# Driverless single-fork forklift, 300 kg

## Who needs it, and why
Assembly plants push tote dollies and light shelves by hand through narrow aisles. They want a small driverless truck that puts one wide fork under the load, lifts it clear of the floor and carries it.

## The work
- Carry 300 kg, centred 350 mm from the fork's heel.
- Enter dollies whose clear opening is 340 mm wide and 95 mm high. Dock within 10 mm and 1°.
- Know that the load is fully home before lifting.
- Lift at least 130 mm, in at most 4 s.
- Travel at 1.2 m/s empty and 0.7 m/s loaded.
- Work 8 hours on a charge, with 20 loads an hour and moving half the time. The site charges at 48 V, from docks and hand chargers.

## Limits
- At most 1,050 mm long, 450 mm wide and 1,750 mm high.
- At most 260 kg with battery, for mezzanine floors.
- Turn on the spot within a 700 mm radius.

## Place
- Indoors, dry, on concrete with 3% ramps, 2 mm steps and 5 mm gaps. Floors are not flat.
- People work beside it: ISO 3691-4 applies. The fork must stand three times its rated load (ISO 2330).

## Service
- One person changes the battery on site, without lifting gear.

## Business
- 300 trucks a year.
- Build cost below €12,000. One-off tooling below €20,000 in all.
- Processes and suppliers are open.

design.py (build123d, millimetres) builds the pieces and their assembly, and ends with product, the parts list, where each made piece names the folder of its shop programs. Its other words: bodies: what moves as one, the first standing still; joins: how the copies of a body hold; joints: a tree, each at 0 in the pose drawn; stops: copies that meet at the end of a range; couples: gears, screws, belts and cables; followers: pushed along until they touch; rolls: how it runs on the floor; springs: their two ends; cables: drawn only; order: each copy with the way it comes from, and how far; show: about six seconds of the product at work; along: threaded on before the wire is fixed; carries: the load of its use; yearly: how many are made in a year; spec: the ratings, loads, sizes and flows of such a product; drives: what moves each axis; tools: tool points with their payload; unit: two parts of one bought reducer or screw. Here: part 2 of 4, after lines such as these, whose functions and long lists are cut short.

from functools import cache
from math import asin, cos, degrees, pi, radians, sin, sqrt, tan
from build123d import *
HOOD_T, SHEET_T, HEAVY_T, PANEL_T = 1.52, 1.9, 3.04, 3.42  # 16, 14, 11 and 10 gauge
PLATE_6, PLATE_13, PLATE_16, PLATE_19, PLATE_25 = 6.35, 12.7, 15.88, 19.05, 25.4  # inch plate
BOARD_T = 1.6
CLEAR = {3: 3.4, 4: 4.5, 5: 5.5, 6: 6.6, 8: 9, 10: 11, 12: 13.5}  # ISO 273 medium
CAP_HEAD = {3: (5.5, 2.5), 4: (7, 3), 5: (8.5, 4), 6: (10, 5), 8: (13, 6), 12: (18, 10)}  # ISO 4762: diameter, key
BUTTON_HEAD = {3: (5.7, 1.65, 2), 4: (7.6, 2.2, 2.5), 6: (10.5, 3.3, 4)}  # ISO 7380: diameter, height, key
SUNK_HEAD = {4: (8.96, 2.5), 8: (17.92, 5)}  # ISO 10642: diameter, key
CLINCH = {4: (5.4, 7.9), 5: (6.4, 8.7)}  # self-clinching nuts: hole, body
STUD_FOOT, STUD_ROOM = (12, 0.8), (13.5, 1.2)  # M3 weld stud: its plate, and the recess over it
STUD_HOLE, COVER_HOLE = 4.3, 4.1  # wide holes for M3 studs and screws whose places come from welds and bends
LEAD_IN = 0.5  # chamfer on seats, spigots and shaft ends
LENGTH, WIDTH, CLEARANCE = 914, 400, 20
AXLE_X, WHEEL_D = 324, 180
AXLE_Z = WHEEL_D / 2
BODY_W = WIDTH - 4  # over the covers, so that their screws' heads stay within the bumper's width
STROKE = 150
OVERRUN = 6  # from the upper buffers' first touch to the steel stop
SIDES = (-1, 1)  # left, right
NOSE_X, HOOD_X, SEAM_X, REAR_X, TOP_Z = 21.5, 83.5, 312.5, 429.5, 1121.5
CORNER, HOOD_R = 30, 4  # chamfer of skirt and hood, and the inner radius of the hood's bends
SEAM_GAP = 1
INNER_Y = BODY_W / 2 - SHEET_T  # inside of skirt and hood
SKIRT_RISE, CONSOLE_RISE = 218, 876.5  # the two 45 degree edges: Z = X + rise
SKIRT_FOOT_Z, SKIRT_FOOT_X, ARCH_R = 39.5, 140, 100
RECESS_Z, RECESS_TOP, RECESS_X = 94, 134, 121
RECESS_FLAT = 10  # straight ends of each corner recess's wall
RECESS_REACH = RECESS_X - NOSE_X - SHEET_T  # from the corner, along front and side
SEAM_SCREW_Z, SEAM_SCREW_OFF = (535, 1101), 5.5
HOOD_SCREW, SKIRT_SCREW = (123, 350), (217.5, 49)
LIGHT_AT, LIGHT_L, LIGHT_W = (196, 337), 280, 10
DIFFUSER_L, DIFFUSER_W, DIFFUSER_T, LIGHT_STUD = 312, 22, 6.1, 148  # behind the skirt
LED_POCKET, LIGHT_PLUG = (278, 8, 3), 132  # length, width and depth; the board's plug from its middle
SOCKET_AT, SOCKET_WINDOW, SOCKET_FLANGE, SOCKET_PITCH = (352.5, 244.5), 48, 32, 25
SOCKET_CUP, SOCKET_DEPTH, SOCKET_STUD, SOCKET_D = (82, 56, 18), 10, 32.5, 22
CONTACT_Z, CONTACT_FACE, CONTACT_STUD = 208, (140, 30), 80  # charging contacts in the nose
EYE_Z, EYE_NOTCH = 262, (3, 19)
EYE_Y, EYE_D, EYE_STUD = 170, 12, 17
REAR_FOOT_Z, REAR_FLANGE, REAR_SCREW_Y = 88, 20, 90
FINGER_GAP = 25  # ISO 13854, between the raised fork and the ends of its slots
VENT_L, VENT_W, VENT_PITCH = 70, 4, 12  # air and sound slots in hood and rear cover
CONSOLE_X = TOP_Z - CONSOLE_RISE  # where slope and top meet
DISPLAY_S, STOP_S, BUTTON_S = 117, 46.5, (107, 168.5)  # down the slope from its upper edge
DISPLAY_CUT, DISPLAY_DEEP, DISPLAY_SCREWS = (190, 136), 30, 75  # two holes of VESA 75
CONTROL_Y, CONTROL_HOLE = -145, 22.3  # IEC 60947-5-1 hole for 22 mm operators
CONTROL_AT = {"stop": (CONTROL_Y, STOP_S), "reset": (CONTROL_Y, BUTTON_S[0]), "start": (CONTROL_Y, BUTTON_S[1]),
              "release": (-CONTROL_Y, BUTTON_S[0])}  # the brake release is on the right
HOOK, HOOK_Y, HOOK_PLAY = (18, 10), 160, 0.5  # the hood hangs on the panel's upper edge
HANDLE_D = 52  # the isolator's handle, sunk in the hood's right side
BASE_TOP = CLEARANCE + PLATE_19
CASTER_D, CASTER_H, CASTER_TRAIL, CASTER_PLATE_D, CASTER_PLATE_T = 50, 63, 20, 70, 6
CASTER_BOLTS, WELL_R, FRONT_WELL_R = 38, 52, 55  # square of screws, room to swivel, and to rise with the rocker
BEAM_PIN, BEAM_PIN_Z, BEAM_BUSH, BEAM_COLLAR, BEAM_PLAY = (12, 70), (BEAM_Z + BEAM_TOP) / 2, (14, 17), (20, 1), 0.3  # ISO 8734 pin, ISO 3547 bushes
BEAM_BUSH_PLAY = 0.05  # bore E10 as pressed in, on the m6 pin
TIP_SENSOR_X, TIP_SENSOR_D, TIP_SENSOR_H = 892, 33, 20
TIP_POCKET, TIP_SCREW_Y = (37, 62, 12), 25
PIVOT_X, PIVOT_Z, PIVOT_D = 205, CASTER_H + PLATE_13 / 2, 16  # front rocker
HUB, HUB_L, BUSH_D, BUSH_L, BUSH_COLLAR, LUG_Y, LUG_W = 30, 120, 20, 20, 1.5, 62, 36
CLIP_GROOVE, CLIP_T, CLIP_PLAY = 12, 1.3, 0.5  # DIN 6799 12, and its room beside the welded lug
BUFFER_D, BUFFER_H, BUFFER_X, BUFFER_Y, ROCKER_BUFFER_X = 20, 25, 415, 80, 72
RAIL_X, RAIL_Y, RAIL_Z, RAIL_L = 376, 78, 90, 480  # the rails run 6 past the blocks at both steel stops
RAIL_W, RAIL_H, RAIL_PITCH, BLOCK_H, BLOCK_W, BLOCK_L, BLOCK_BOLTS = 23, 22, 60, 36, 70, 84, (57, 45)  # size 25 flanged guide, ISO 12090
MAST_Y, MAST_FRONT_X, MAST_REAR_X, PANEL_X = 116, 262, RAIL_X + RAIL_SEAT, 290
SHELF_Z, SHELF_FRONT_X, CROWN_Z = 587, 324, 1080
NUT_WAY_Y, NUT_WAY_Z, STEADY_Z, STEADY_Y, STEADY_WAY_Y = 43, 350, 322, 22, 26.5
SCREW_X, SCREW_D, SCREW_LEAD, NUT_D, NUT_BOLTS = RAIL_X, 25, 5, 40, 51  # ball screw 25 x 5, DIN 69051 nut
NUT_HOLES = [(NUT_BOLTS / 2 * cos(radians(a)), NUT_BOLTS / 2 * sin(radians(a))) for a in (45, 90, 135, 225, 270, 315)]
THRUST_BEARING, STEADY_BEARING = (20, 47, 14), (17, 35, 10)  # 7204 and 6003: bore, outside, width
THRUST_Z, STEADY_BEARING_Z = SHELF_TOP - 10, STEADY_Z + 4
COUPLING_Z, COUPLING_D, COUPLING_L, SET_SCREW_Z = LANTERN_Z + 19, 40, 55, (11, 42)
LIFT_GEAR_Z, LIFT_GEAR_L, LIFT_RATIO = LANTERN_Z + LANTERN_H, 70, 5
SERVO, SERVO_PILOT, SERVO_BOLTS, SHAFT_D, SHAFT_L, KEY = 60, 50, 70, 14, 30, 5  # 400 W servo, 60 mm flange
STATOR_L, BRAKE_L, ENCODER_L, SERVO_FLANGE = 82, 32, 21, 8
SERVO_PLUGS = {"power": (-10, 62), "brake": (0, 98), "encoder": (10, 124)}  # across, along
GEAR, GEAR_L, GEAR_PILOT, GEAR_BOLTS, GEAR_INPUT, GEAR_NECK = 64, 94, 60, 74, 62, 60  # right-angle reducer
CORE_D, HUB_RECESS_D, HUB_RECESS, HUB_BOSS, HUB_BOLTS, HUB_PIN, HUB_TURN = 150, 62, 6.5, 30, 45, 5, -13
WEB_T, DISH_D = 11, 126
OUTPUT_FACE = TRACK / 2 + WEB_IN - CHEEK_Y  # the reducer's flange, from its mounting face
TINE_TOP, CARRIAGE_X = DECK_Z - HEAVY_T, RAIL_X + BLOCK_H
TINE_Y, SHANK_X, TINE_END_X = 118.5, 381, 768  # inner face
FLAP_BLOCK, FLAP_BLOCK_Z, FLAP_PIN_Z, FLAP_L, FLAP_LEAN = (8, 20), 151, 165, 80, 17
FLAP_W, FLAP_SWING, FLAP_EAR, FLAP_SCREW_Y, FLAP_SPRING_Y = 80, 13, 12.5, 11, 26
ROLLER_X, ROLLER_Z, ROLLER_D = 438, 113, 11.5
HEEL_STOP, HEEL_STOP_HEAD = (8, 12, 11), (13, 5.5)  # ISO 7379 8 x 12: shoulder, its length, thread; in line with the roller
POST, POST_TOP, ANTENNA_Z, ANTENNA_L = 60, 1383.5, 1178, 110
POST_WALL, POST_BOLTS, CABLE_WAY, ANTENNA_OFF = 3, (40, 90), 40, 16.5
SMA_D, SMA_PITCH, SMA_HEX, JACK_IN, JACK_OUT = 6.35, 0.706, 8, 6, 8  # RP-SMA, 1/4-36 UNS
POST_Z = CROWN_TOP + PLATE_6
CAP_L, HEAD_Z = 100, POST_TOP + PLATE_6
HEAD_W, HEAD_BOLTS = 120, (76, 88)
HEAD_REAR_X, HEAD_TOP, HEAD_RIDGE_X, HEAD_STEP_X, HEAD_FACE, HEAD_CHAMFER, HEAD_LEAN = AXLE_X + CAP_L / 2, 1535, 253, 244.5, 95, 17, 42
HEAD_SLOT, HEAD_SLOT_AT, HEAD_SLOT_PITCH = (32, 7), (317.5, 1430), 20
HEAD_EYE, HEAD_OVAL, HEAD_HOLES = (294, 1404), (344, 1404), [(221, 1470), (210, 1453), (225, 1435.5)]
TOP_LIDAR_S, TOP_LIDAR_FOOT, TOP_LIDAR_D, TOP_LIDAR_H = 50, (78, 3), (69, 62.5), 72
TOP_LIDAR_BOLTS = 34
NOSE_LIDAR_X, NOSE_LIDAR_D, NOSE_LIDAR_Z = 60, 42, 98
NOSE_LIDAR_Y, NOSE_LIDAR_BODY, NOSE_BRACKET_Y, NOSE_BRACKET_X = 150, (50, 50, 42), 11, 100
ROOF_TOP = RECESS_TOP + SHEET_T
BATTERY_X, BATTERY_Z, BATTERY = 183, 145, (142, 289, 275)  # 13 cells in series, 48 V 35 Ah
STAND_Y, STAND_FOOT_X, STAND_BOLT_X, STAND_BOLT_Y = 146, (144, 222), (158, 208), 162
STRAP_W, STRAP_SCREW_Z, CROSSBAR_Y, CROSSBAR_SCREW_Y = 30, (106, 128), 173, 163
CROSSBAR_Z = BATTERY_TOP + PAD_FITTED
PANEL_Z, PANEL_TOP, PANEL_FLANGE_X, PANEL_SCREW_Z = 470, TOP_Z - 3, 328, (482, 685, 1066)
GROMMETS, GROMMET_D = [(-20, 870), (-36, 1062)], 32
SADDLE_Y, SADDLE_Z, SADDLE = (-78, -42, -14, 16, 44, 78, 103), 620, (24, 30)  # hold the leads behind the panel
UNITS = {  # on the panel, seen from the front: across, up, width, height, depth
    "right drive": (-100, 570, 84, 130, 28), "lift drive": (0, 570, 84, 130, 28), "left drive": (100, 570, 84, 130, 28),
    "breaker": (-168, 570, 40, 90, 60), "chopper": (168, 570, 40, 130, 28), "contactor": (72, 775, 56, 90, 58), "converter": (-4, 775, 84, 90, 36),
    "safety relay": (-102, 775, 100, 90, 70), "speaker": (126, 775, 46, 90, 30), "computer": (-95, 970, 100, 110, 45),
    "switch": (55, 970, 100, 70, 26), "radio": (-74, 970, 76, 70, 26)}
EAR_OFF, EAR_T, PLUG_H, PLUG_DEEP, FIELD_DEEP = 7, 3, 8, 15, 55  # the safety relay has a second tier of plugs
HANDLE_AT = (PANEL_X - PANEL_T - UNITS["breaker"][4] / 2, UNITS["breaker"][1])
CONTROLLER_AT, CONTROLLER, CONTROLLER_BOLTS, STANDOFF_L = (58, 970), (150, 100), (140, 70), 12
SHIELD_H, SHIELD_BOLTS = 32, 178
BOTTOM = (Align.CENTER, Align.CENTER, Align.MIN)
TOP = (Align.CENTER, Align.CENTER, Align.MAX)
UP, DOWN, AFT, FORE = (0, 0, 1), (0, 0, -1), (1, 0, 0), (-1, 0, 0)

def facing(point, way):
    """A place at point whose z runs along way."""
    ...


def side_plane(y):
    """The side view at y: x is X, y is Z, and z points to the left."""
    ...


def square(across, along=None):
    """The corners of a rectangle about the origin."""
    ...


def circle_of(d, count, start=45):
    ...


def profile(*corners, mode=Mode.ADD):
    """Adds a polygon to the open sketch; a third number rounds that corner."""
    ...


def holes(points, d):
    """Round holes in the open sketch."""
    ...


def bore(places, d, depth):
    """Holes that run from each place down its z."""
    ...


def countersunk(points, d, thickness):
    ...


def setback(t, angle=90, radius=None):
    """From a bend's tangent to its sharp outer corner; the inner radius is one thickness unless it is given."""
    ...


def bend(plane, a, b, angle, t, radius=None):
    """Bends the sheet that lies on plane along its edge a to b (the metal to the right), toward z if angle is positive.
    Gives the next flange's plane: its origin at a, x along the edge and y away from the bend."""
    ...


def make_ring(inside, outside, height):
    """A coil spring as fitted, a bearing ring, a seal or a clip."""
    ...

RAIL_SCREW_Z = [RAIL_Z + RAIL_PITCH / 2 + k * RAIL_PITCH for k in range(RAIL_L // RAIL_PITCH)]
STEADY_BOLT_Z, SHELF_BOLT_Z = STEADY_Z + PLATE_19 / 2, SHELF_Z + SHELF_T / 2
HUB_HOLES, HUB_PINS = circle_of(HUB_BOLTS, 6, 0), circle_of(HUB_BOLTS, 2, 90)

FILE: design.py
# ================================================================ skirt, hood and rear cover
def chamfered_wall(front_x, t, low, high, radius=None):
    """Adds the right half of a front wall and its chamfer between two heights: numbers, or functions of X.
    Gives the X at which the flat side begins."""
    back, wide = setback(t, 45, radius), INNER_Y + t - CORNER
    wing, side_x = CORNER * sqrt(2) - 2 * back, front_x + CORNER + back
    front = Plane.YZ.offset(front_x)
    (low, low_end), (high, high_end) = [(z(front_x + t), z(side_x)) if callable(z) else (z, z) for z in (low, high)]
    add(Solid.extrude(front * Face(Wire.make_polygon([(0, low), (wide - back, low), (wide - back, high), (0, high)])), (t, 0, 0)))
    chamfer_plane = bend(front, (wide - back, high), (wide - back, low), 45, t, radius)
    corners = [(0, 0), (high - low, 0), (high - low_end, wing), (high - high_end, wing)]
    add(Solid.extrude(chamfer_plane * Face(Wire.make_polygon(corners)), chamfer_plane.z_dir * t))
    bend(chamfer_plane, corners[3], corners[2], 45, t, radius)
    return side_x


def inside_corner(front_x, t):
    """The two corners of a wall's chamfer, on its inner face."""
    inset = t * tan(radians(22.5))
    return (front_x + t, INNER_Y + t - CORNER - inset), (front_x + CORNER + inset, INNER_Y)


def along_light(distance):
    return LIGHT_AT[0] + distance / sqrt(2), LIGHT_AT[1] + distance / sqrt(2)


@cache
def make_skirt():
    """Nose and both sides in one blank, open to the rear, with a lidar's window round each front corner."""
    t, arch_x, arch_z = SHEET_T, AXLE_X - ARCH_R, AXLE_Z + ARCH_R
    notch_x, notch, corner_x = REAR_X - EYE_NOTCH[0], EYE_NOTCH[1] / 2, inside_corner(NOSE_X, t)[1][0]
    with BuildPart() as part:
        x = chamfered_wall(NOSE_X, t, RECESS_TOP, lambda x: x + SKIRT_RISE)
        with BuildSketch(Plane.YZ.offset(NOSE_X)):
            profile((0, RECESS_Z), (INNER_Y - RECESS_REACH, RECESS_Z), (INNER_Y - RECESS_REACH, RECESS_TOP), (0, RECESS_TOP))
        extrude(amount=t)
        with BuildSketch(side_plane(BODY_W / 2)):
            profile((corner_x, SKIRT_FOOT_Z), (SKIRT_FOOT_X, SKIRT_FOOT_Z), (SKIRT_FOOT_X, CLEARANCE), (arch_x, CLEARANCE), (arch_x, arch_z, ARCH_R), (REAR_X, arch_z),
                    (REAR_X, EYE_Z - notch), (notch_x, EYE_Z - notch), (notch_x, EYE_Z + notch), (REAR_X, EYE_Z + notch), (REAR_X, TOP_Z, 6), (SEAM_X, TOP_Z),
                    (SEAM_X, SEAM_X + SKIRT_RISE), (x, x + SKIRT_RISE), (x, RECESS_TOP), (RECESS_X, RECESS_TOP), (RECESS_X, RECESS_Z), (corner_x, RECESS_Z))
            with Locations(LIGHT_AT):
                Rectangle(LIGHT_L, LIGHT_W, rotation=45, mode=Mode.SUBTRACT)
            holes([SKIRT_SCREW, *[(SEAM_X + SEAM_SCREW_OFF, z) for z in SEAM_SCREW_Z]], COVER_HOLE)
        extrude(amount=t)
        mirror(about=Plane.XZ)
        with BuildSketch(side_plane(-INNER_Y)):
            with Locations(SOCKET_AT):
                Rectangle(SOCKET_WINDOW, SOCKET_WINDOW)
        with BuildSketch(Plane.YZ.offset(NOSE_X)):
            with Locations((0, CONTACT_Z)):
                RectangleRounded(CONTACT_FACE[0] + 1, CONTACT_FACE[1] + 1, 3)
        extrude(amount=t, mode=Mode.SUBTRACT)
    return part.part


@cache
def make_apron():
    """Front and chamfers below the lidars' windows, welded to the skirt at its corners and dressed flush."""
    t, back, front = SHEET_T, setback(SHEET_T, 45), Plane.YZ.offset(NOSE_X)
    edge = BODY_W / 2 - CORNER - back
    with BuildPart() as part:
        with BuildSketch(front):
            profile((0, SKIRT_FOOT_Z), (edge, SKIRT_FOOT_Z), (edge, RECESS_Z), (0, RECESS_Z))
        extrude(amount=t)
        with BuildSketch(bend(front, (edge, RECESS_Z), (edge, SKIRT_FOOT_Z), 45, t)):
            Rectangle(RECESS_Z - SKIRT_FOOT_Z, CORNER * sqrt(2) - 1.5 * back, align=Align.MIN)
        extrude(amount=t)
        mirror(about=Plane.XZ)
    return part.part


@cache
def make_nose_top():
    """Closes the skirt ahead of the hood; x runs up the slope from the front wall, and z = 0 is the underside."""
    (x0, y0), (x1, y1) = inside_corner(NOSE_X, SHEET_T)
    (x2, y2), (x3, _) = inside_corner(HOOD_X, HOOD_T)
    lap = 8
    with BuildPart() as part:
        with BuildSketch():
            profile((0, 0), (0, y0, 5), ((x1 - x0) * sqrt(2), y1, 5), ((x3 - x0) * sqrt(2), y1), ((x3 - x0) * sqrt(2), y1 - lap),
                    ((x2 + lap - x0) * sqrt(2), y2), ((x2 + lap - x0) * sqrt(2), 0))
            mirror(about=Plane.XZ)
        extrude(amount=SHEET_T)
    return part.part


def recess_outline():
    (x0, y0), (x1, y1) = inside_corner(NOSE_X, SHEET_T)
    profile((x0, 0), (x0, y0, 4), (x1, y1, 4), (RECESS_X + 5, y1), (RECESS_X + 5, 0))
    mirror(about=Plane.XZ)


@cache
def make_recess_floor():
    with BuildPart() as part:
        with BuildSketch():
            recess_outline()
        extrude(amount=SHEET_T)
    return part.part


@cache
def make_recess_roof():
    with BuildPart() as part:
        with BuildSketch():
            recess_outline()
            holes([(NOSE_LIDAR_X, s * NOSE_LIDAR_Y) for s in SIDES], NOSE_LIDAR_D + 3)
        extrude(amount=SHEET_T)
    return part.part


@cache
def make_recess_wall():
    """A rolled quarter circle behind a corner lidar; the origin is the skirt's inner corner."""
    t, r = SHEET_T, RECESS_REACH - RECESS_FLAT
    with BuildPart() as part:
        with BuildSketch():
            profile((0, 0), (RECESS_REACH + t, 0), (RECESS_REACH + t, RECESS_REACH + t, r + t), (0, RECESS_REACH + t))
            profile((0, 0), (RECESS_REACH, 0), (RECESS_REACH, RECESS_REACH, r), (0, RECESS_REACH), mode=Mode.SUBTRACT)
        extrude(amount=RECESS_TOP - RECESS_Z)
    return part.part


@cache
def make_hood_tab():
    with BuildPart() as part:
        with BuildSketch():
            profile((-7, -34, 2), (13, -34, 2), (13, 10, 4), (-7, 10, 4))
            holes([(0, 0)], 3)
        extrude(amount=HEAVY_T)
    return part.part


@cache
def make_hood():
    """Front, chamfers and sides in one blank."""
    t, end, rise = HOOD_T, SEAM_X - SEAM_GAP / 2, SKIRT_RISE + SEAM_GAP
    with BuildPart() as part:
        x = chamfered_wall(HOOD_X, t, lambda x: x + rise, lambda x: x + CONSOLE_RISE, HOOD_R)
        with BuildSketch(side_plane(INNER_Y + t)):
            profile((x, x + rise), (end, end + rise), (end, TOP_Z), (CONSOLE_X, TOP_Z, 2 * t), (x, x + CONSOLE_RISE))
            holes([HOOD_SCREW, *[(SEAM_X - SEAM_SCREW_OFF, z + 1) for z in SEAM_SCREW_Z]], COVER_HOLE)
        extrude(amount=t)
        mirror(about=Plane.XZ)
        with BuildSketch(Plane.YZ.offset(HOOD_X)):
            with Locations((-UNITS["speaker"][0] + 10, UNITS["speaker"][1])):
                with GridLocations(0, VENT_PITCH, 1, 5):
                    SlotOverall(VENT_L, VENT_W)
        extrude(amount=t, mode=Mode.SUBTRACT)
        bore([facing((HANDLE_AT[0], INNER_Y + t, HANDLE_AT[1]), (0, 1, 0))], HANDLE_D, t)
    return part.part


@cache
def make_hood_hook():
    """Welded under the console, it drops behind the panel's upper edge: unscrewed, the hood stays until it is lifted."""
    long, high = HOOK
    with BuildPart() as part:
        with BuildSketch():
            profile((0, 0), (0, 3 - high), (3, -high), (long / 2, -high), (long, -3), (long, 0))
        extrude(amount=HEAVY_T)
    return part.part


SLOPE = Plane((CONSOLE_X, 0, TOP_Z), (0, -1, 0), (-1, 0, 1))  # the console's face: x to the left, y up the slope


@cache
def make_console():
    """Top and slope of the hood, with the holes for display and buttons."""
    t, back = HOOD_T, setback(HOOD_T, 45)
    (x0, y0), (x1, y1) = inside_corner(HOOD_X, t)
    top, end, post = Plane.XY.offset(TOP_Z - t), SEAM_X - SEAM_GAP / 2, POST / 2 + 1
    low, knee = (x0 - CONSOLE_X) * sqrt(2), (x1 - CONSOLE_X) * sqrt(2)
    with BuildPart() as part:
        with BuildSketch(top):
            profile((CONSOLE_X + back, -y1), (end, -y1), (end, -post), (AXLE_X - post, -post, 4), (AXLE_X - post, post, 4), (end, post), (end, y1), (CONSOLE_X + back, y1))
        extrude(amount=t)
        bend(top, (CONSOLE_X + back, -y1), (CONSOLE_X + back, y1), -45, t)
        with BuildSketch(SLOPE):
            profile((-y1, -back), (-y1, knee, 8), (-y0, low, 8), (y0, low, 8), (y1, knee, 8), (y1, -back))
            with Locations((0, -DISPLAY_S)):
                Rectangle(DISPLAY_CUT[0] + 1, DISPLAY_CUT[1] + 1, mode=Mode.SUBTRACT)
            holes([(-y, -s) for y, s in CONTROL_AT.values()], CONTROL_HOLE)
        extrude(amount=-t)
    return part.part


@cache
def make_display_yoke():
    """Screwed to the display's back, its legs draw the bezel onto the console."""
    t, wide, half = HOOD_T, 20, DISPLAY_CUT[0] / 2 + 4
    with BuildPart() as part:
        with BuildSketch():
            profile((0, -wide), (half, -wide), (half, wide), (0, wide))
            holes([(DISPLAY_SCREWS / 2, 0)], CLEAR[4])
        extrude(amount=t)
        with BuildSketch(bend(Plane.XY, (half, wide), (half, -wide), 90, t)):
            Rectangle(2 * wide, DISPLAY_DEEP - 2 * t, align=Align.MIN)
        extrude(amount=t)
        mirror(about=Plane.YZ)
    return part.part


REAR_SCREW_Z = (SHELF_BOLT_Z, CROWN_Z + PLATE_13 / 2)


@cache
def make_rear_cover():
    """Back and top of the body. Tines, heel stops and flap rise in its slots; its flanges back up the skirt."""
    t, back = SHEET_T, setback(SHEET_T)
    face, edge, high = Plane.YZ.offset(REAR_X - t), INNER_Y - back, TOP_Z - back
    arch, post = AXLE_Z + ARCH_R + 2, POST / 2 + 1
    rise = STROKE + OVERRUN + FINGER_GAP
    flap_y, flap_z = FLAP_W / 2 + 4, FLAP_BLOCK_Z + FLAP_BLOCK[1] + 2 + rise
    stop_y, stop_z = RAIL_Y + HEEL_STOP_HEAD[0] / 2 + 4, ROLLER_Z + HEEL_STOP_HEAD[0] / 2 + rise
    tine_in, tine_out, tine_z = TINE_Y - 3, TINE_Y + PLATE_25 + 3, TINE_TOP + 2 + rise
    flanges = [(EYE_Z - 12, arch), (high - 30, EYE_Z + 12)]
    with BuildPart() as part:
        with BuildSketch(face):
            profile((0, flap_z), (flap_y, flap_z, 5), (flap_y, stop_z, 3), (stop_y, stop_z, 5), (stop_y, REAR_FOOT_Z, 3),
                    (tine_in, REAR_FOOT_Z, 3), (tine_in, tine_z, 5), (tine_out, tine_z, 5), (tine_out, REAR_FOOT_Z, 3),
                    (edge - 2, REAR_FOOT_Z, 3), *[corner for top, low in flanges for corner in ((edge - 2, low), (edge, low), (edge, top), (edge - 2, top))],
                    (edge - 2, high - 3), (INNER_Y, high - 3), (INNER_Y, high), (0, high))
            holes([(REAR_SCREW_Y, z) for z in REAR_SCREW_Z], COVER_HOLE)
            holes([(EYE_Y, EYE_Z)], EYE_D + 1)
            with Locations((VENT_L * 0.8, CROWN_Z - 80)):
                with GridLocations(0, VENT_PITCH, 1, 6):
                    SlotOverall(VENT_L, VENT_W, mode=Mode.SUBTRACT)
        extrude(amount=t)
        for top, low in flanges:
            with BuildSketch(bend(face, (edge, top), (edge, low), -90, t)):
                profile((0, 0), (top - low, 0), (top - low, REAR_FLANGE - back, 3), (0, REAR_FLANGE - back, 3))
            extrude(amount=t)
        bend(face, (0, high), (INNER_Y, high), -90, t)
        with BuildSketch(Plane.XY.offset(TOP_Z - t)):
            profile((REAR_X - back, 0), (REAR_X - back, INNER_Y), (SEAM_X, INNER_Y), (SEAM_X, post), (AXLE_X + post, post, 4), (AXLE_X + post, 0))
        extrude(amount=t)
        mirror(about=Plane.XZ)
    return part.part


@cache
def make_diffuser():
    """Its rib fills the skirt's slot, and the LEDs stand in its pocket; z = 0 lies on their board."""
    with BuildPart() as part:
        with BuildSketch():
            Rectangle(DIFFUSER_L, DIFFUSER_W)
            holes([(s * LIGHT_STUD, 0) for s in SIDES], STUD_HOLE)
        extrude(amount=DIFFUSER_T)
        bore([(s * LIGHT_STUD, 0, DIFFUSER_T) for s in SIDES], *STUD_ROOM)
        with BuildSketch(Plane.XY.offset(DIFFUSER_T)):
            Rectangle(LIGHT_L - 0.6, LIGHT_W - 0.6)
        extrude(amount=SHEET_T)
        with BuildSketch():
            SlotOverall(*LED_POCKET[:2])
        extrude(amount=LED_POCKET[2], mode=Mode.SUBTRACT)
    return part.part


@cache
def make_light_board():
    with BuildPart() as part:
        with BuildSketch():
            Rectangle(DIFFUSER_L, DIFFUSER_W)
            holes([(s * LIGHT_STUD, 0) for s in SIDES], STUD_HOLE)
        extrude(amount=BOARD_T)
    return part.part


@cache
def make_socket_cup():
    """Sinks the charging socket below the skirt's face."""
    length, width, height = SOCKET_CUP
    with BuildPart() as part:
        with BuildSketch():
            RectangleRounded(length, width, 4)
            holes([(0, 0)], SOCKET_D + 0.6)
            holes([(s * SOCKET_STUD, 0) for s in SIDES], STUD_HOLE)
            holes(square(SOCKET_PITCH), 2.5)
        extrude(amount=height)
        with BuildSketch(Plane.XY.offset(height)):
            Rectangle(SOCKET_WINDOW, SOCKET_WINDOW)
        extrude(amount=-SOCKET_DEPTH, taper=15, mode=Mode.SUBTRACT)
        bore([(s * SOCKET_STUD, 0, height) for s in SIDES], *STUD_ROOM)
    return part.part


NOSE_BRACKET_Z = 26


@cache
def make_lidar_bracket():
    """Stands on its studs' plates, and its slots let the nose lidar sit down on the roof; the origin is under the lidar's back."""
    t, wide, long = SHEET_T, NOSE_LIDAR_BODY[1] / 2, NOSE_BRACKET_X + 6 - NOSE_LIDAR_X - NOSE_LIDAR_BODY[0] / 2
    with BuildPart() as part:
        with BuildSketch():
            profile((2 * t, -wide), (long, -wide, 3), (long, wide, 3), (2 * t, wide))
            holes([(long - 6, s * NOSE_BRACKET_Y) for s in SIDES], STUD_HOLE)
        extrude(amount=t)
        bend(Plane.XY, (2 * t, -wide), (2 * t, wide), 90, t)
        with BuildSketch(Plane.YZ):
            profile((-wide, 2 * t), (wide, 2 * t), (wide, NOSE_BRACKET_Z + 10, 3), (-wide, NOSE_BRACKET_Z + 10, 3))
            with Locations(*[(s * NOSE_BRACKET_Y, NOSE_BRACKET_Z - STUD_FOOT[1]) for s in SIDES]):
                SlotOverall(6, CLEAR[3], rotation=90, mode=Mode.SUBTRACT)
        extrude(amount=t)
    return part.part


# ================================================================ post and head
@cache
def make_post_flange():
    with BuildPart() as part:
        with BuildSketch():
            RectangleRounded(2 * (AXLE_X - PANEL_X), POST_BOLTS[1] + 28, 6)
            holes([(0, 0)], CABLE_WAY + 2)
            holes(square(*POST_BOLTS), CLEAR[8])
        extrude(amount=PLATE_6)
    return part.part


POST_R, POST_VENTS = 4, [(s * 22, TOP_Z + 4.5 - POST_Z) for s in SIDES]


@cache
def make_post():
    with BuildPart() as part:
        with BuildSketch():
            RectangleRounded(POST, POST, POST_R)
            RectangleRounded(POST - 2 * POST_WALL, POST - 2 * POST_WALL, POST_R - POST_WALL, mode=Mode.SUBTRACT)
        extrude(amount=POST_TOP - POST_Z)
        with BuildSketch(Plane.XZ):
            with Locations((0, ANTENNA_Z - POST_Z)):
                Circle(SMA_D / 2)
            with Locations(*POST_VENTS):
                Circle(2.1)
        extrude(amount=POST, both=True, mode=Mode.SUBTRACT)
    return part.part


@cache
def make_post_cap():
    """Drawn upside down: the screws are sunk into its underside."""
    with BuildPart() as part:
        with BuildSketch():
            RectangleRounded(CAP_L, HEAD_W, 3)
            holes([(0, 0)], CABLE_WAY)
        extrude(amount=PLATE_6)
        countersunk(square(*HEAD_BOLTS), 4, PLATE_6)
    return part.part


LEAN = radians(HEAD_LEAN)
FACE = Plane((HEAD_RIDGE_X, 0, HEAD_TOP), (0, -1, 0), (-sin(LEAN), 0, cos(LEAN)))  # the lidar's face: x to the left, y up the slope
NOSE_TIP = FACE.from_local_coords((0, -HEAD_FACE))
CHIN_L = (HEAD_STEP_X - NOSE_TIP.X) / sin(LEAN)
CHIN_Z = NOSE_TIP.Z - CHIN_L * cos(LEAN)
ROOF_Y = HEAD_W / 2 - HEAD_CHAMFER - SHEET_T / sqrt(2)


@cache
def make_head_side():
    """The left side, drawn in side view, with a chamfer folded in along top and slope."""
    t, back = SHEET_T, setback(SHEET_T, 45)
    drop, wing, mitre = HEAD_CHAMFER + back, HEAD_CHAMFER * sqrt(2) - back, tan(LEAN / 2)
    knee = Vector(HEAD_RIDGE_X + drop * mitre, HEAD_TOP - drop)
    toe = Vector(NOSE_TIP.X + drop * sin(LEAN), NOSE_TIP.Z - drop * cos(LEAN))
    heel, relief = Vector(HEAD_REAR_X, knee.Y), 0.8
    with BuildPart() as part:
        with BuildSketch():
            profile((HEAD_REAR_X, HEAD_Z), (heel.X, heel.Y), (knee.X, knee.Y), (toe.X, toe.Y), (HEAD_STEP_X, CHIN_Z, 2 * t), (HEAD_STEP_X, HEAD_Z, 2 * t))
            with Locations(HEAD_SLOT_AT):
                with GridLocations(HEAD_SLOT_PITCH, 0, 3, 1):
                    SlotOverall(*HEAD_SLOT, rotation=120, mode=Mode.SUBTRACT)
            with Locations(HEAD_OVAL):
                SlotOverall(12.5, 8, mode=Mode.SUBTRACT)
            holes([HEAD_EYE], 8)
            holes(HEAD_HOLES, 4.5)
        extrude(amount=t)
        start, end = knee + (heel - knee).normalized() * relief, knee + (toe - knee).normalized() * relief
        spread = HEAD_CHAMFER * mitre
        with BuildSketch(bend(Plane.XY, start, heel, -45, t)):
            profile((0, 0), ((heel - start).length, 0), ((heel - start).length, wing), (-spread, wing))
        extrude(amount=t)
        with BuildSketch(bend(Plane.XY, toe, end, -45, t)):
            profile((0, 0), ((end - toe).length, 0), ((end - toe).length + spread, wing), (0, wing))
        extrude(amount=t)
    return part.part


@cache
def make_head_side_right():
    with BuildPart() as part:
        add(mirror(make_head_side(), Plane.YZ, mode=Mode.PRIVATE))
    return part.part


@cache
def make_head_roof():
    t, back = SHEET_T, setback(SHEET_T, HEAD_LEAN)
    top = Plane.XY.offset(HEAD_TOP - t)
    with BuildPart() as part:
        with BuildSketch(top):
            profile((HEAD_RIDGE_X + back, -ROOF_Y), (HEAD_REAR_X, -ROOF_Y), (HEAD_REAR_X, ROOF_Y), (HEAD_RIDGE_X + back, ROOF_Y))
        extrude(amount=t)
        bend(top, (HEAD_RIDGE_X + back, -ROOF_Y), (HEAD_RIDGE_X + back, ROOF_Y), -HEAD_LEAN, t)
        with BuildSketch(FACE):
            profile((-ROOF_Y, -back), (-ROOF_Y, -HEAD_FACE), (ROOF_Y, -HEAD_FACE), (ROOF_Y, -back))
            holes([(0, -TOP_LIDAR_S)], 20)
            holes([(x, y - TOP_LIDAR_S) for x, y in square(TOP_LIDAR_BOLTS)], CLEAR[4])
        extrude(amount=-t)
    return part.part


@cache
def make_head_floor():
    """Back, floor and chin of the head in one strip."""
    t, wide = SHEET_T, HEAD_W / 2 - SHEET_T
    floor, front, rear = Plane.XY.offset(HEAD_Z), HEAD_STEP_X + setback(t), HEAD_REAR_X - setback(t)
    step, cut = CHIN_Z - HEAD_Z - setback(t) - setback(t, HEAD_LEAN), wide - ROOF_Y
    gable = lambda long: [(0, 0), (2 * wide, 0), (2 * wide, long - cut), (2 * wide - cut, long), (cut, long), (0, long - cut)]
    with BuildPart() as part:
        with BuildSketch(floor):
            profile((front, -wide), (rear, -wide), (rear, wide), (front, wide))
            with Locations((AXLE_X - 8, 0)):
                RectangleRounded(66, 54, 6, mode=Mode.SUBTRACT)  # for cable and driver
            holes([(AXLE_X + x, y) for x, y in square(*HEAD_BOLTS)], CLINCH[4][0])
        extrude(amount=t)
        with BuildSketch(bend(floor, (rear, wide), (rear, -wide), 90, t)):
            profile(*gable(HEAD_TOP - t - HEAD_Z - setback(t)))
        extrude(amount=t)
        riser = bend(floor, (front, -wide), (front, wide), 90, t)
        with BuildSketch(riser):
            Rectangle(2 * wide, step, align=Align.MIN)
        extrude(amount=t)
        with BuildSketch(bend(riser, (0, step), (2 * wide, step), -HEAD_LEAN, t)):
            profile(*gable(CHIN_L - t - t * tan(LEAN / 2)))
        extrude(amount=t)
    return part.part


# ================================================================ battery stand and electrical panel
@cache
def make_battery_stand():
    """Bridges the rocker; its lips locate the pack. The origin is under the pack's middle."""
    t = HEAVY_T
    top, long, edge = Plane.XY.offset(-t), BATTERY[0] / 2 + 1 - t, STAND_Y - setback(t)
    first, last = (x - BATTERY_X for x in STAND_FOOT_X)
    low = BASE_TOP - BATTERY_Z + setback(t)
    with BuildPart() as part:
        with BuildSketch(top):
            profile((-long, 0), (long, 0), (long, edge - 8), (long - 4, edge - 8), (long - 4, edge), (first, edge), (first, edge - 8), (-long, edge - 8))
        extrude(amount=t)
        for a, b in (((-long, 0), (-long, edge - 8)), ((long, edge - 8), (long, 0))):
            with BuildSketch(bend(top, a, b, 90, t)):
                Rectangle(edge - 8, 14, align=Align.MIN)
            extrude(amount=t)
        leg = bend(top, (first, edge), (long - 4, edge), -90, t)
        drop = -low - setback(t)
        with BuildSketch(leg):
            profile((0, 0), (long - 4 - first, 0), (long - 4 - first, drop - 4), (last - first, drop - 4), (last - first, drop), (0, drop))
            holes([(-first, BATTERY_Z - setback(t) - z) for z in STRAP_SCREW_Z], CLINCH[5][0])
        extrude(amount=t)
        with BuildSketch(bend(leg, (0, drop), (last - first, drop), 90, t)):
            profile((0, 0), (last - first, 0), (last - first, 24, 4), (0, 24, 4))
            holes([(x - STAND_FOOT_X[0], STAND_BOLT_Y - STAND_Y - t) for x in STAND_BOLT_X], CLEAR[6])
        extrude(amount=t)
        mirror(about=Plane.XZ)
    return part.part


@cache
def make_battery_strap():
    """One stays on each side of the stand, set by its slots; the origin is under the crossbar's middle."""
    t, edge, wide = HEAVY_T, STAND_Y + setback(HEAVY_T), STRAP_W / 2
    flange, drops = Plane.XY.offset(-t), [CROSSBAR_Z - setback(t) - z for z in STRAP_SCREW_Z]
    with BuildPart() as part:
        with BuildSketch(flange):
            profile((-wide, edge), (wide, edge), (wide, CROSSBAR_Y, 4), (-wide, CROSSBAR_Y, 4))
            holes([(0, CROSSBAR_SCREW_Y)], CLINCH[5][0])
        extrude(amount=t)
        with BuildSketch(bend(flange, (wide, edge), (-wide, edge), -90, t)):
            profile((0, 0), (STRAP_W, 0), (STRAP_W, drops[0] + 12, 4), (0, drops[0] + 12, 4))
            with Locations(*[(wide, drop) for drop in drops]):
                SlotOverall(9, CLEAR[5], rotation=90, mode=Mode.SUBTRACT)
        extrude(amount=t)
    return part.part


@cache
def make_battery_crossbar():
    """Holds the pack down. With the hood and this off, the pack lifts out over the nose."""
    with BuildPart() as part:
        with BuildSketch():
            RectangleRounded(STRAP_W, 2 * CROSSBAR_Y, 4)
            holes([(0, s * CROSSBAR_SCREW_Y) for s in SIDES], CLEAR[6])
        extrude(amount=PLATE_6)
    return part.part


PANEL = Plane((PANEL_X - PANEL_T, 0, 0), (0, -1, 0), FORE)  # the panel's front: x to the left, y up


def ears_of(unit):
    u, z, _, high, _ = UNITS[unit]
    return [(u, z + s * (high / 2 + EAR_OFF)) for s in SIDES]

STANDOFFS = [(CONTROLLER_AT[0] + u, CONTROLLER_AT[1] + z) for u, z in square(*CONTROLLER_BOLTS)]
SHIELD_SCREWS = [(CONTROLLER_AT[0] + s * SHIELD_BOLTS / 2, CONTROLLER_AT[1]) for s in SIDES]
PANEL_SCREWS = [(s * (MAST_Y + PLATE_16 / 2), z) for s in SIDES for z in PANEL_SCREW_Z]


@cache
def make_electrical_panel():
    """Carries the electrics and spreads the drives' heat; its flanges take the screws of hood and skirt."""
    t, edge, high = PANEL_T, INNER_Y - setback(PANEL_T), PANEL_TOP - PANEL_Z
    web, flange = Plane.XY.offset(-t), PANEL_FLANGE_X - PANEL_X - t
    with BuildPart() as part:
        with BuildSketch(web):
            profile((-edge, PANEL_Z), (edge, PANEL_Z), (edge, PANEL_TOP), (-edge, PANEL_TOP))
            holes([ear for unit in UNITS for ear in ears_of(unit)] + SHIELD_SCREWS, 3)
            holes(STANDOFFS, 4.2)
            holes(PANEL_SCREWS, CLEAR[5])
            holes(GROMMETS, GROMMET_D)
        extrude(amount=t)
        for s, ends in ((1, (PANEL_TOP, PANEL_Z)), (-1, (PANEL_Z, PANEL_TOP))):
            with BuildSketch(bend(web, (s * edge, ends[0]), (s * edge, ends[1]), -90, t)):
                profile((0, 0), (high, 0), (high, flange, 4), (0, flange, 4))
                holes([(abs(z + (k < 0) - ends[0]), SEAM_X + k * SEAM_SCREW_OFF - PANEL_X - t) for z in SEAM_SCREW_Z for k in SIDES], 3)
            extrude(amount=t)
    return part.part


@cache
def make_controller_board():
    with BuildPart() as part:
        with BuildSketch():
            Rectangle(*CONTROLLER)
            holes(square(*CONTROLLER_BOLTS), 3.2)
        extrude(amount=BOARD_T)
    return part.part


@cache
def make_controller_shield():
    """Covers the board and leaves both rows of plugs free."""
    t, wide, edge = HOOD_T, 30, CONTROLLER[0] / 2 + 2
    top, drop = Plane.XY.offset(SHIELD_H - t), SHIELD_H - 2 * setback(t)
    with BuildPart() as part:
        with BuildSketch(top):
            profile((0, -wide), (edge, -wide), (edge, wide), (0, wide))
            with Locations((36, 0)):
                with GridLocations(VENT_PITCH, 0, 6, 1):
                    SlotOverall(40, VENT_W, rotation=90, mode=Mode.SUBTRACT)
        extrude(amount=t)
        wall = bend(top, (edge, wide), (edge, -wide), -90, t)
        with BuildSketch(wall):
            Rectangle(2 * wide, drop, align=Align.MIN)
        extrude(amount=t)
        with BuildSketch(bend(wall, (0, drop), (2 * wide, drop), 90, t)):
            profile((0, 0), (2 * wide, 0), (2 * wide, 14, 3), (0, 14, 3))
            holes([(wide, SHIELD_BOLTS / 2 - edge - 3 * t)], COVER_HOLE)
        extrude(amount=t)
        mirror(about=Plane.YZ)
    return part.part


# ================================================================ bought: fasteners
def hex_socket(top, key, depth):
    with BuildSketch(Plane.XY.offset(top)) as socket:
        RegularPolygon(key / 2, 6, major_radius=False)
    extrude(socket.sketch, amount=-depth, mode=Mode.SUBTRACT)


def shank(d, length):
    tip = min(0.12 * d, 0.6)
    return (d / 2, tip - length), (d / 2 - tip, -length), (0, -length)


@cache
def make_cap_screw(d, length):
    head, key = CAP_HEAD[d]
    with BuildPart() as part:
        with BuildSketch(Plane.XZ):
            profile((0, d), (head / 2 - d / 10, d), (head / 2, 0.9 * d), (head / 2, 0), (d / 2, 0), *shank(d, length))
        revolve(axis=Axis.Z)
        hex_socket(d, key, 0.55 * d)
    return part.part


@cache
def make_button_screw(d, length):
    head, high, key = BUTTON_HEAD[d]
    with BuildPart() as part:
        with BuildSketch(Plane.XZ):
            profile((0, high), (0.32 * head, high, high), (head / 2, 0.2 * high), (head / 2, 0), (d / 2, 0), *shank(d, length))
        revolve(axis=Axis.Z)
        hex_socket(high, key, 0.6 * high)
    return part.part


@cache
def make_sunk_screw(d, length):
    head, key = SUNK_HEAD[d]
    with BuildPart() as part:
        with BuildSketch(Plane.XZ):
            profile((0, 0), (head / 2, 0), (d / 2, (d - head) / 2), *shank(d, length))
        revolve(axis=Axis.Z)
        hex_socket(0, key, 0.44 * d)
    return part.part


@cache
def make_set_screw(d, length):
    with BuildPart() as part:
        with BuildSketch(Plane.XZ):
            profile((0, 0), (d / 2, 0), *shank(d, length))
        revolve(axis=Axis.Z)
        hex_socket(0, d / 2, 0.55 * d)
    return part.part


@cache
def make_tapping_screw():
    with BuildPart() as part:
        with BuildSketch(Plane.XZ):
            profile((0, 2.2), (2.8, 2.2, 1.2), (2.8, 0), (1.45, 0), (1.45, -7.5), (0, -9.5))
        revolve(axis=Axis.Z)
        with Locations((0, 0, 2.2)):
            Box(2.8, 0.6, 1.3, align=TOP, mode=Mode.SUBTRACT)
            Box(0.6, 2.8, 1.3, align=TOP, mode=Mode.SUBTRACT)
    return part.part


@cache
def make_spring_pin(d, length):
    """ISO 8752, as it sits in its hole; free, it is 0.3 to 0.8 wider."""
    r, wall, nose = d / 2, d / 5, d / 12
    with BuildPart() as part:
        with BuildSketch(Plane.XZ):
            profile((r - wall, 0), (r - nose, 0), (r, 2 * nose), (r, length - 2 * nose), (r - nose, length), (r - wall, length))
        revolve(axis=Axis.Z)
        Box(d, d / 12, length, align=(Align.MIN, Align.CENTER, Align.MIN), mode=Mode.SUBTRACT)
    return part.part


@cache
def make_weld_stud(length):
    """M3; it stands on z = 0."""
    with BuildPart() as part:
        Cylinder(1.5, length, align=BOTTOM)
        chamfer(part.edges().sort_by(Axis.Z)[-1], 0.3)
        Cylinder(STUD_FOOT[0] / 2, STUD_FOOT[1], align=BOTTOM)
    return part.part


@cache
def make_nut(d, flats, height):
    with BuildPart() as part:
        with BuildSketch():
            RegularPolygon(flats / 2, 6, major_radius=False)
            holes([(0, 0)], d)
        extrude(amount=height)
    return part.part


@cache
def make_flange_nut():
    """M3, with a nylon ring."""
    with BuildPart() as part:
        add(make_nut(3, 5.5, 3.2))
        add(make_ring(3, 8, 0.8))
        add(make_ring(3, 5.2, 4.4))
    return part.part


@cache
def make_clinch_nut(d):
    hole, body = CLINCH[d]
    with BuildPart() as part:
        with BuildSketch(Plane.XZ):
            profile((d / 2, -0.9), (hole / 2, -0.9), (hole / 2, 0), (body / 2, 0), (body / 2, 2), (d / 2, 2))
        revolve(axis=Axis.Z)
    return part.part


@cache
def make_dowel(d, length):
    end = d / 10
    with BuildPart() as part:
        with BuildSketch(Plane.XZ):
            profile((0, 0), (d / 2 - end, 0), (d / 2, end), (d / 2, length - end), (d / 2 - end, length), (0, length))
        revolve(axis=Axis.Z)
    return part.part


@cache
def make_heel_stop():
    """A shoulder screw; the origin is under its shoulder."""
    (d, long, thread_l), (head, high) = HEEL_STOP, HEEL_STOP_HEAD
    with BuildPart() as part:
        with BuildSketch(Plane.XZ):
            profile((0, long + high), (head / 2, long + high, 1), (head / 2, long), (d / 2, long), (d / 2, 0), (3, 0), *shank(6, thread_l))
        revolve(axis=Axis.Z)
        hex_socket(long + high, 4, 3.3)
    return part.part


@cache
def make_equaliser_bush():
    r, inside, low = BEAM_BUSH[0] / 2, (BEAM_PIN[0] + BEAM_BUSH_PLAY) / 2, BEAM_COLLAR[1] - BEAM_BUSH[1]
    with BuildPart() as part:
        with BuildSketch(Plane.XZ):
            profile((inside, BEAM_COLLAR[1]), (BEAM_COLLAR[0] / 2, BEAM_COLLAR[1]), (BEAM_COLLAR[0] / 2, 0), (r, 0), (r, low + LEAD_IN), (r - 0.3, low), (inside, low))
        revolve(axis=Axis.Z)
    return part.part


@cache
def make_lock_nut():
    """KMK 4; its narrow face bears on the inner ring only."""
    with BuildPart() as part:
        with BuildSketch(Plane.XZ):
            profile((THRUST_BEARING[0] / 2, 0), (13, 0), (16, 1.7), (16, 9.5), (THRUST_BEARING[0] / 2, 9.5))
        revolve(axis=Axis.Z)
        with PolarLocations(16, 4):
            Box(4, 4, 9.5, align=BOTTOM, mode=Mode.SUBTRACT)
    return part.part


@cache
def make_pivot_clip():
    with BuildPart() as part:
        with BuildSketch():
            Circle(11.5)
            holes([(0, 0)], CLIP_GROOVE)
            Rectangle(12, 10.3, align=(Align.MIN, Align.CENTER), mode=Mode.SUBTRACT)
        extrude(amount=CLIP_T)
    return part.part


@cache
def make_pivot_bush():
    with BuildPart() as part:
        with BuildSketch(Plane.XZ):
            profile((PIVOT_D / 2, BUSH_COLLAR), (13, BUSH_COLLAR), (13, 0), (BUSH_D / 2, 0), (BUSH_D / 2, LEAD_IN - BUSH_L), (BUSH_D / 2 - LEAD_IN, -BUSH_L), (PIVOT_D / 2, -BUSH_L))
        revolve(axis=Axis.Z)
    return part.part


@cache
def make_buffer():
    with BuildPart() as part:
        with BuildSketch(Plane.XZ):
            profile((0, BUFFER_H), (BUFFER_D / 2, BUFFER_H, 2), (BUFFER_D / 2, 0), (3, 0), *shank(6, 12))
        revolve(axis=Axis.Z)
    return part.part


@cache
def make_grommet():
    r, lip = GROMMET_D / 2, GROMMET_D / 2 + 2
    with BuildPart() as part:
        with BuildSketch(Plane.XZ):
            profile((r - 2, 2, 1), (lip, 2, 1), (lip, 0), (r, 0), (r, -PANEL_T), (lip, -PANEL_T), (lip, -PANEL_T - 2, 1), (r - 2, -PANEL_T - 2, 1))
        revolve(axis=Axis.Z)
    return part.part


@cache
def make_cable_bush(hole, inside, length):
    """Its collar stands on z = 0."""
    r = hole / 2
    with BuildPart() as part:
        with BuildSketch(Plane.XZ):
            profile((inside / 2, 2, 1), (r + 2.5, 2, 1), (r + 2.5, 0), (r, 0), (r, LEAD_IN - length), (r - LEAD_IN, -length), (inside / 2, -length))
        revolve(axis=Axis.Z)
    return part.part


@cache
def make_wire_saddle():
    wide, high = SADDLE
    with BuildPart() as part:
        with BuildSketch(Plane.XZ):
            profile((0, 0), (wide / 2, 0), (wide / 2, high, 3), (1, high), (1, high - 1.5), (wide / 2 - 1.5, high - 1.5, 1.5), (wide / 2 - 1.5, 2), (0, 2))
            mirror(about=Plane.YZ)
        extrude(amount=2.5, both=True)
        Box(wide, wide, 2, align=BOTTOM)
    return part.part


@cache
def make_soft_block(length, width, thickness):
    """A tape, or a foam pad at its free size, hanging under z = 0."""
    with BuildPart() as part:
        Box(length, width, thickness, align=TOP)
    return part.part


# ================================================================ bought: casters
CASTER_UNDER, HORN_UNDER, TWIN_Y = CASTER_H - CASTER_PLATE_T, CASTER_D + 0.6, 18


@cache
def make_caster_top():
    """The origin is on the floor under the swivel."""
    with BuildPart() as part:
        with BuildSketch(Plane.XZ):
            profile((0, CASTER_H), (CASTER_PLATE_D / 2, CASTER_H), (CASTER_PLATE_D / 2, CASTER_UNDER), (10, CASTER_UNDER), (10, HORN_UNDER + 2), (14, HORN_UNDER + 2),
                    (14, HORN_UNDER), (0, HORN_UNDER))
        revolve(axis=Axis.Z)
        bore([(*point, CASTER_H) for point in square(CASTER_BOLTS)], 6, CASTER_PLATE_T)
    return part.part


@cache
def make_caster_horn():
    r, low = CASTER_PLATE_D / 2, 14
    with BuildPart() as part:
        with BuildSketch(Plane.XZ.offset(TWIN_Y + 0.1)):
            profile((-18, HORN_UNDER), (CASTER_TRAIL - 14, low, 8), (CASTER_TRAIL + 11, low, 8), (r, HORN_UNDER), (r, CASTER_UNDER - 0.05), (-18, CASTER_UNDER - 0.05))
        extrude(amount=4)
        with Locations(facing((CASTER_TRAIL, 0, CASTER_D / 2), (0, -1, 0))):
            Cylinder(4.975, TWIN_Y + 1, align=BOTTOM)
        with Locations(facing((CASTER_TRAIL, -TWIN_Y - 4.1, CASTER_D / 2), (0, -1, 0))):
            Cylinder(7.5, 2, align=BOTTOM)
        mirror(about=Plane.XZ)
        with Locations((0, 0, HORN_UNDER)):
            Cylinder(r, CASTER_UNDER - 0.05 - HORN_UNDER, align=BOTTOM)
        with Locations((0, 0, CASTER_UNDER - 1.2)):
            add(make_ring(42, 2 * CASTER_PLATE_D, 1.2), mode=Mode.SUBTRACT)  # passes under the screws' tips
        bore([(0, 0, CASTER_UNDER)], 20.05, CASTER_UNDER - HORN_UNDER)
        bore([(0, 0, HORN_UNDER + 2.05)], 28.2, 2.05)
    return part.part


@cache
def make_caster_wheel():
    r = CASTER_D / 2
    with BuildPart() as part:
        with BuildSketch(Plane.XZ):
            profile((5, -TWIN_Y), (r, -TWIN_Y, 3), (r, -1.5, 1), (12, -1.5), (12, 1.5), (r, 1.5, 1), (r, TWIN_Y, 3), (5, TWIN_Y))
        revolve(axis=Axis.Z)
    return part.part


# ================================================================ bought: servo, reducers, screw and guides
SERVO_HOLES = circle_of(SERVO_BOLTS, 4)


def servo_section():
    """Square, with its corners cut away for the flange's screws."""
    Rectangle(SERVO, SERVO)
    with Locations(*square(SERVO)):
        RectangleRounded(23, 23, 6, mode=Mode.SUBTRACT)


def servo_plug(which):
    across, along = SERVO_PLUGS[which]
    with Locations((-SERVO / 2, across, along)):
        Box(10, 14, 14, align=(Align.MAX, Align.CENTER, Align.CENTER))


def keyed(z, length, width=KEY, out=2):
    """A DIN 6885 key on a 14 mm shaft, or the room for it."""
    with Locations((0, 0, z)):
        Box(SHAFT_D / 2 + out, width, length, align=(Align.MIN, Align.CENTER, Align.MIN), mode=Mode.ADD if width == KEY else Mode.SUBTRACT)


@cache
def make_servo_stator():
    """The origin is on the flange, and z runs to the tail."""
    with BuildPart() as part:
        with BuildSketch():
            RectangleRounded(SERVO, SERVO, 3)
            holes(SERVO_HOLES, CLEAR[5])
        extrude(amount=SERVO_FLANGE)
        with BuildSketch():
            servo_section()
        extrude(amount=STATOR_L)
        Cylinder(SERVO_PILOT / 2 - 0.02, 3, align=TOP)
        servo_plug("power")
        bore([(0, 0, STATOR_L)], 15.05, STATOR_L + 3)
        bore([(0, 0, STATOR_L - 10)], 34, STATOR_L - 22)
    return part.part


@cache
def make_servo_brake():
    with BuildPart() as part:
        with BuildSketch(Plane.XY.offset(STATOR_L)):
            servo_section()
        extrude(amount=BRAKE_L)
        servo_plug("brake")
        bore([(0, 0, STATOR_L + BRAKE_L)], 16, BRAKE_L)
        bore([(0, 0, STATOR_L + 9)], 46, 4)
    return part.part


@cache
def make_servo_encoder():
    with BuildPart() as part:
        with BuildSketch(Plane.XY.offset(STATOR_L + BRAKE_L)):
            servo_section()
        extrude(amount=ENCODER_L)
        servo_plug("encoder")
        bore([(0, 0, STATOR_L + BRAKE_L + 14)], 40, 14)
    return part.part


@cache
def make_servo_rotor():
    """Shaft with magnets, brake disc and code disc."""
    tail = STATOR_L + BRAKE_L
    with BuildPart() as part:
        with BuildSketch(Plane.XZ):
            profile((0, -SHAFT_L), (SHAFT_D / 2 - LEAD_IN, -SHAFT_L), (SHAFT_D / 2, LEAD_IN - SHAFT_L), (SHAFT_D / 2, -3), (7.5, -3), (7.5, 12.05), (16.5, 12.05), (16.5, STATOR_L - 10.05),
                    (7.5, STATOR_L - 10.05), (7.5, STATOR_L + 5.3), (22, STATOR_L + 5.3), (22, STATOR_L + 8.7), (5, STATOR_L + 8.7), (5, tail + 6), (16, tail + 6), (16, tail + 7), (0, tail + 7))
        revolve(axis=Axis.Z)
        keyed(3 - SHAFT_L, 20)
    return part.part


INPUT_AT = (0, GEAR_NECK, GEAR / 2 - GEAR_L)  # the motor's flange on the wheel reducer
GEAR_BEARING, GEAR_NOSE = (25, 52, 15), OUTPUT_FACE - 11  # 6205
INPUT_HOLES = [(x, GEAR_NECK, INPUT_AT[2] + z) for x, z in SERVO_HOLES]


@cache
def make_wheel_reducer():
    """The case; the origin is on its mounting face, z runs to the wheel and y up."""
    with BuildPart() as part:
        with BuildSketch():
            RectangleRounded(GEAR, GEAR, 4)
        extrude(amount=-GEAR_L)
        Cylinder(GEAR_PILOT / 2 - 0.02, GEAR_NOSE, align=BOTTOM)
        chamfer(part.edges().group_by(Axis.Z)[-1], LEAD_IN)
        with BuildSketch(Plane(INPUT_AT, AFT, (0, 1, 0))):
            RectangleRounded(GEAR_INPUT, GEAR_INPUT, 3)
        extrude(amount=GEAR / 4 - GEAR_NECK)
        bore([(0, 0, GEAR_NOSE)], GEAR_BEARING[1], GEAR_NOSE + GEAR_L - 8)
        bore([facing(INPUT_AT, (0, 1, 0))], 24.05, GEAR_NECK)
        bore([facing(INPUT_AT, (0, 1, 0))], SERVO_PILOT, 4)
        bore([facing(INPUT_AT, (0, 1, 0)) * Pos(0, 0, -11.95)], 30.05, 8.1)
        bore([facing(point, (0, 1, 0)) for point in INPUT_HOLES], 5, 12)
        bore(circle_of(GEAR_BOLTS, 4), 6, 16)
    return part.part


@cache
def make_wheel_shaft():
    """The reducer's output: bevel wheel, planet carrier, shaft and wheel flange."""
    wheel, boss = INPUT_AT[2] + 12.05, OUTPUT_FACE + WEB_T + HUB_RECESS - 1
    with BuildPart() as part:
        with BuildSketch(Plane.XZ):
            profile((0, wheel), (20, wheel), (24, wheel + 4), (24, -10.05), (12.475, -10.05), (12.475, GEAR_NOSE + 1), (29, GEAR_NOSE + 1), (29, OUTPUT_FACE),
                    (HUB_BOSS / 2 - 0.02, OUTPUT_FACE), (HUB_BOSS / 2 - 0.02, boss - LEAD_IN), (HUB_BOSS / 2 - 0.02 - LEAD_IN, boss), (0, boss))
        revolve(axis=Axis.Z)
        bore([(*point, OUTPUT_FACE) for point in HUB_HOLES], 6, 10)
        bore([(*point, OUTPUT_FACE) for point in HUB_PINS], HUB_PIN, 8)
    return part.part


@cache
def make_pinion(length):
    """A reducer's input, keyed to the motor; the origin is on the motor's flange."""
    with BuildPart() as part:
        with BuildSketch(Plane.XZ):
            profile((0, -length), (9, -length), (12, 3 - length), (12, -20), (15, -20), (15, -12), (12, -12), (12, -5), (SHAFT_D / 2, -5), (SHAFT_D / 2, -SHAFT_L - 1), (0, -SHAFT_L - 1))
        revolve(axis=Axis.Z)
        keyed(-SHAFT_L, SHAFT_L, KEY + 0.03, 2.3)
    return part.part


@cache
def make_lift_reducer():
    """The case; the origin is on its output flange, which is turned 45 degrees to clear the driver."""
    with BuildPart() as part:
        with BuildSketch():
            RectangleRounded(GEAR_INPUT, GEAR_INPUT, 4, rotation=45)
            holes(circle_of(SERVO_BOLTS, 4, 0), CLEAR[5])
        extrude(amount=SERVO_FLANGE)
        Cylinder(28, LIFT_GEAR_L, align=BOTTOM)
        Cylinder(SERVO_PILOT / 2 - 0.02, 3, align=TOP)
        with BuildSketch(Plane.XY.offset(LIFT_GEAR_L)):
            RectangleRounded(GEAR_INPUT, GEAR_INPUT, 3)
        extrude(amount=-14)
        bore([(0, 0, LIFT_GEAR_L)], SERVO_PILOT, 4)
        bore([(0, 0, LIFT_GEAR_L)], 24.05, LIFT_GEAR_L - 20)
        bore([(0, 0, LIFT_GEAR_L - 11.95)], 30.05, 8.1)
        bore([(0, 0, 27)], 46, 14)
        bore([(0, 0, 13)], 17.05, 16)
        bore([(*point, LIFT_GEAR_L) for point in SERVO_HOLES], 5, 12)
    return part.part


@cache
def make_lift_shaft():
    """The lift reducer's planet carrier and output."""
    with BuildPart() as part:
        with BuildSketch(Plane.XZ):
            profile((0, -32), (SHAFT_D / 2 - LEAD_IN, -32), (SHAFT_D / 2, LEAD_IN - 32), (SHAFT_D / 2, -4), (8.5, -4), (8.5, 13.05), (22, 13.05), (22, 26.95), (0, 26.95))
        revolve(axis=Axis.Z)
        keyed(-30, 20)
    return part.part


@cache
def make_coupling():
    with BuildPart() as part:
        with BuildSketch(Plane.XZ):
            r, mid = COUPLING_D / 2, COUPLING_L / 2
            profile((SHAFT_D / 2, 0), (r, 0), (r, mid - 6), (r - 1, mid - 6), (r - 1, mid + 6), (r, mid + 6), (r, COUPLING_L), (SHAFT_D / 2, COUPLING_L))
        revolve(axis=Axis.Z)
        keyed(0, COUPLING_L, KEY + 0.03, 2.3)
        bore([facing((-r, 0, z), FORE) for z in SET_SCREW_Z], 5, r - 4)
    return part.part


THRUST_TOP, CLIP_Z = THRUST_Z + 2 * THRUST_BEARING[2], STEADY_BEARING_Z - 1


@cache
def make_ball_screw():
    """Bought with its ends machined; z is the height above the floor."""
    foot, neck, end = STEADY_BEARING[0] / 2, THRUST_BEARING[0] / 2, COUPLING_Z + 25
    shoulder = STEADY_BEARING_Z + STEADY_BEARING[2]
    with BuildPart() as part:
        with BuildSketch(Plane.XZ):
            profile((0, STEADY_Z), (foot - LEAD_IN, STEADY_Z), (foot, STEADY_Z + LEAD_IN), (foot, CLIP_Z - 0.05), (8.1, CLIP_Z - 0.05), (8.1, STEADY_BEARING_Z), (foot, STEADY_BEARING_Z),
                    (foot, shoulder), (10.5, shoulder), (10.5, shoulder + 6), (SCREW_D / 2, shoulder + 8), (SCREW_D / 2, THRUST_Z), (neck, THRUST_Z), (neck, THRUST_TOP + 12),
                    (SHAFT_D / 2, THRUST_TOP + 13), (SHAFT_D / 2, end - LEAD_IN), (SHAFT_D / 2 - LEAD_IN, end), (0, end))
        revolve(axis=Axis.Z)
        keyed(COUPLING_Z + 3, 20)
    return part.part


@cache
def make_ball_nut():
    with BuildPart() as part:
        with BuildSketch():
            Circle(31)
            Rectangle(48, 62, mode=Mode.INTERSECT)
            holes(NUT_HOLES, CLEAR[6])
        extrude(amount=-10)
        Cylinder(NUT_D / 2 - 0.02, 41, align=BOTTOM)
        chamfer(part.edges().group_by(Axis.Z)[-1], 2 * LEAD_IN)
        bore([(0, 0, 41)], SCREW_D + 0.06, 51)
    return part.part


def rail_section(play=0.0):
    w, h = RAIL_W / 2 + play, RAIL_H + play
    half = [(0, w - 1), (1, w), (8, w), (11, w - 3), (14, w - 3), (17, w), (h - 2, w), (h, w - 2)]
    return half + [(x, -y) for x, y in reversed(half)]


@cache
def make_rail():
    """Tapped from below; x points away from its seat."""
    with BuildPart() as part:
        with BuildSketch():
            profile(*rail_section())
        extrude(amount=RAIL_L)
        bore([facing((0, 0, z - RAIL_Z), FORE) for z in RAIL_SCREW_Z], 6, 12)
    return part.part


@cache
def make_rail_block():
    with BuildPart() as part:
        with BuildSketch():
            profile((5.5, -24), (BLOCK_H - 1, -24), (BLOCK_H - 1, 24), (5.5, 24))
            profile(*rail_section(0.03), mode=Mode.SUBTRACT)
        extrude(amount=BLOCK_L / 2, both=True)
        with Locations((BLOCK_H, 0, 0)):
            Box(13.9, BLOCK_W, 58, align=(Align.MAX, Align.CENTER, Align.CENTER))
        chamfer(part.edges().filter_by(Axis.Z).group_by(Axis.X)[-1], LEAD_IN)
        bore([facing((BLOCK_H, y, z), AFT) for y, z in square(*BLOCK_BOLTS)], 8, 14)
    return part.part


# ================================================================ bought: sensors and controls
@cache
def make_top_lidar():
    foot, (low, high) = TOP_LIDAR_FOOT, TOP_LIDAR_D
    with BuildPart() as part:
        with BuildSketch(Plane.XZ):
            profile((0, TOP_LIDAR_H), (high / 2, TOP_LIDAR_H, 1), (low / 2, foot[1]), (foot[0] / 2, foot[1], 1), (foot[0] / 2, 0), (9, 0), (9, -14), (0, -14))
        revolve(axis=Axis.Z)
        bore([(*point, foot[1]) for point in circle_of(foot[0] - 1, 4)], 7, foot[1] / 2)  # notches in its foot
        bore([facing((*point, 0), DOWN) for point in square(TOP_LIDAR_BOLTS)], 4, 8)
    return part.part


@cache
def make_nose_lidar():
    """Hangs upside down through the recess's roof."""
    r, low = NOSE_LIDAR_D / 2, NOSE_LIDAR_Z - ROOF_TOP
    with BuildPart() as part:
        with BuildSketch(Plane.XZ):
            profile((0, 0), (r + 0.5, 0), (r - 1.5, low + 9), (r + 0.5, low + 9, 1), (r + 0.5, low, 5), (0, low))
        revolve(axis=Axis.Z)
        with BuildSketch():
            RectangleRounded(*NOSE_LIDAR_BODY[:2], 4)
        extrude(amount=NOSE_LIDAR_BODY[2])
        bore([facing((NOSE_LIDAR_BODY[0] / 2, s * NOSE_BRACKET_Y, NOSE_BRACKET_Z), AFT) for s in SIDES], 3, 8)
    return part.part


@cache
def make_tip_sensor():
    long, wide, deep = TIP_POCKET
    with BuildPart() as part:
        with BuildSketch():
            RectangleRounded(long - 1, wide - 2, 6)
            holes([(0, s * TIP_SCREW_Y) for s in SIDES], CLEAR[3])
        extrude(amount=3)
        with BuildSketch():
            RectangleRounded(long - 1, long - 1, 6)
        extrude(amount=deep - 0.5)
        Cylinder(TIP_SENSOR_D / 2, deep + TIP_SENSOR_H, align=BOTTOM)
        fillet(part.edges().group_by(Axis.Z)[-1], 2)
    return part.part
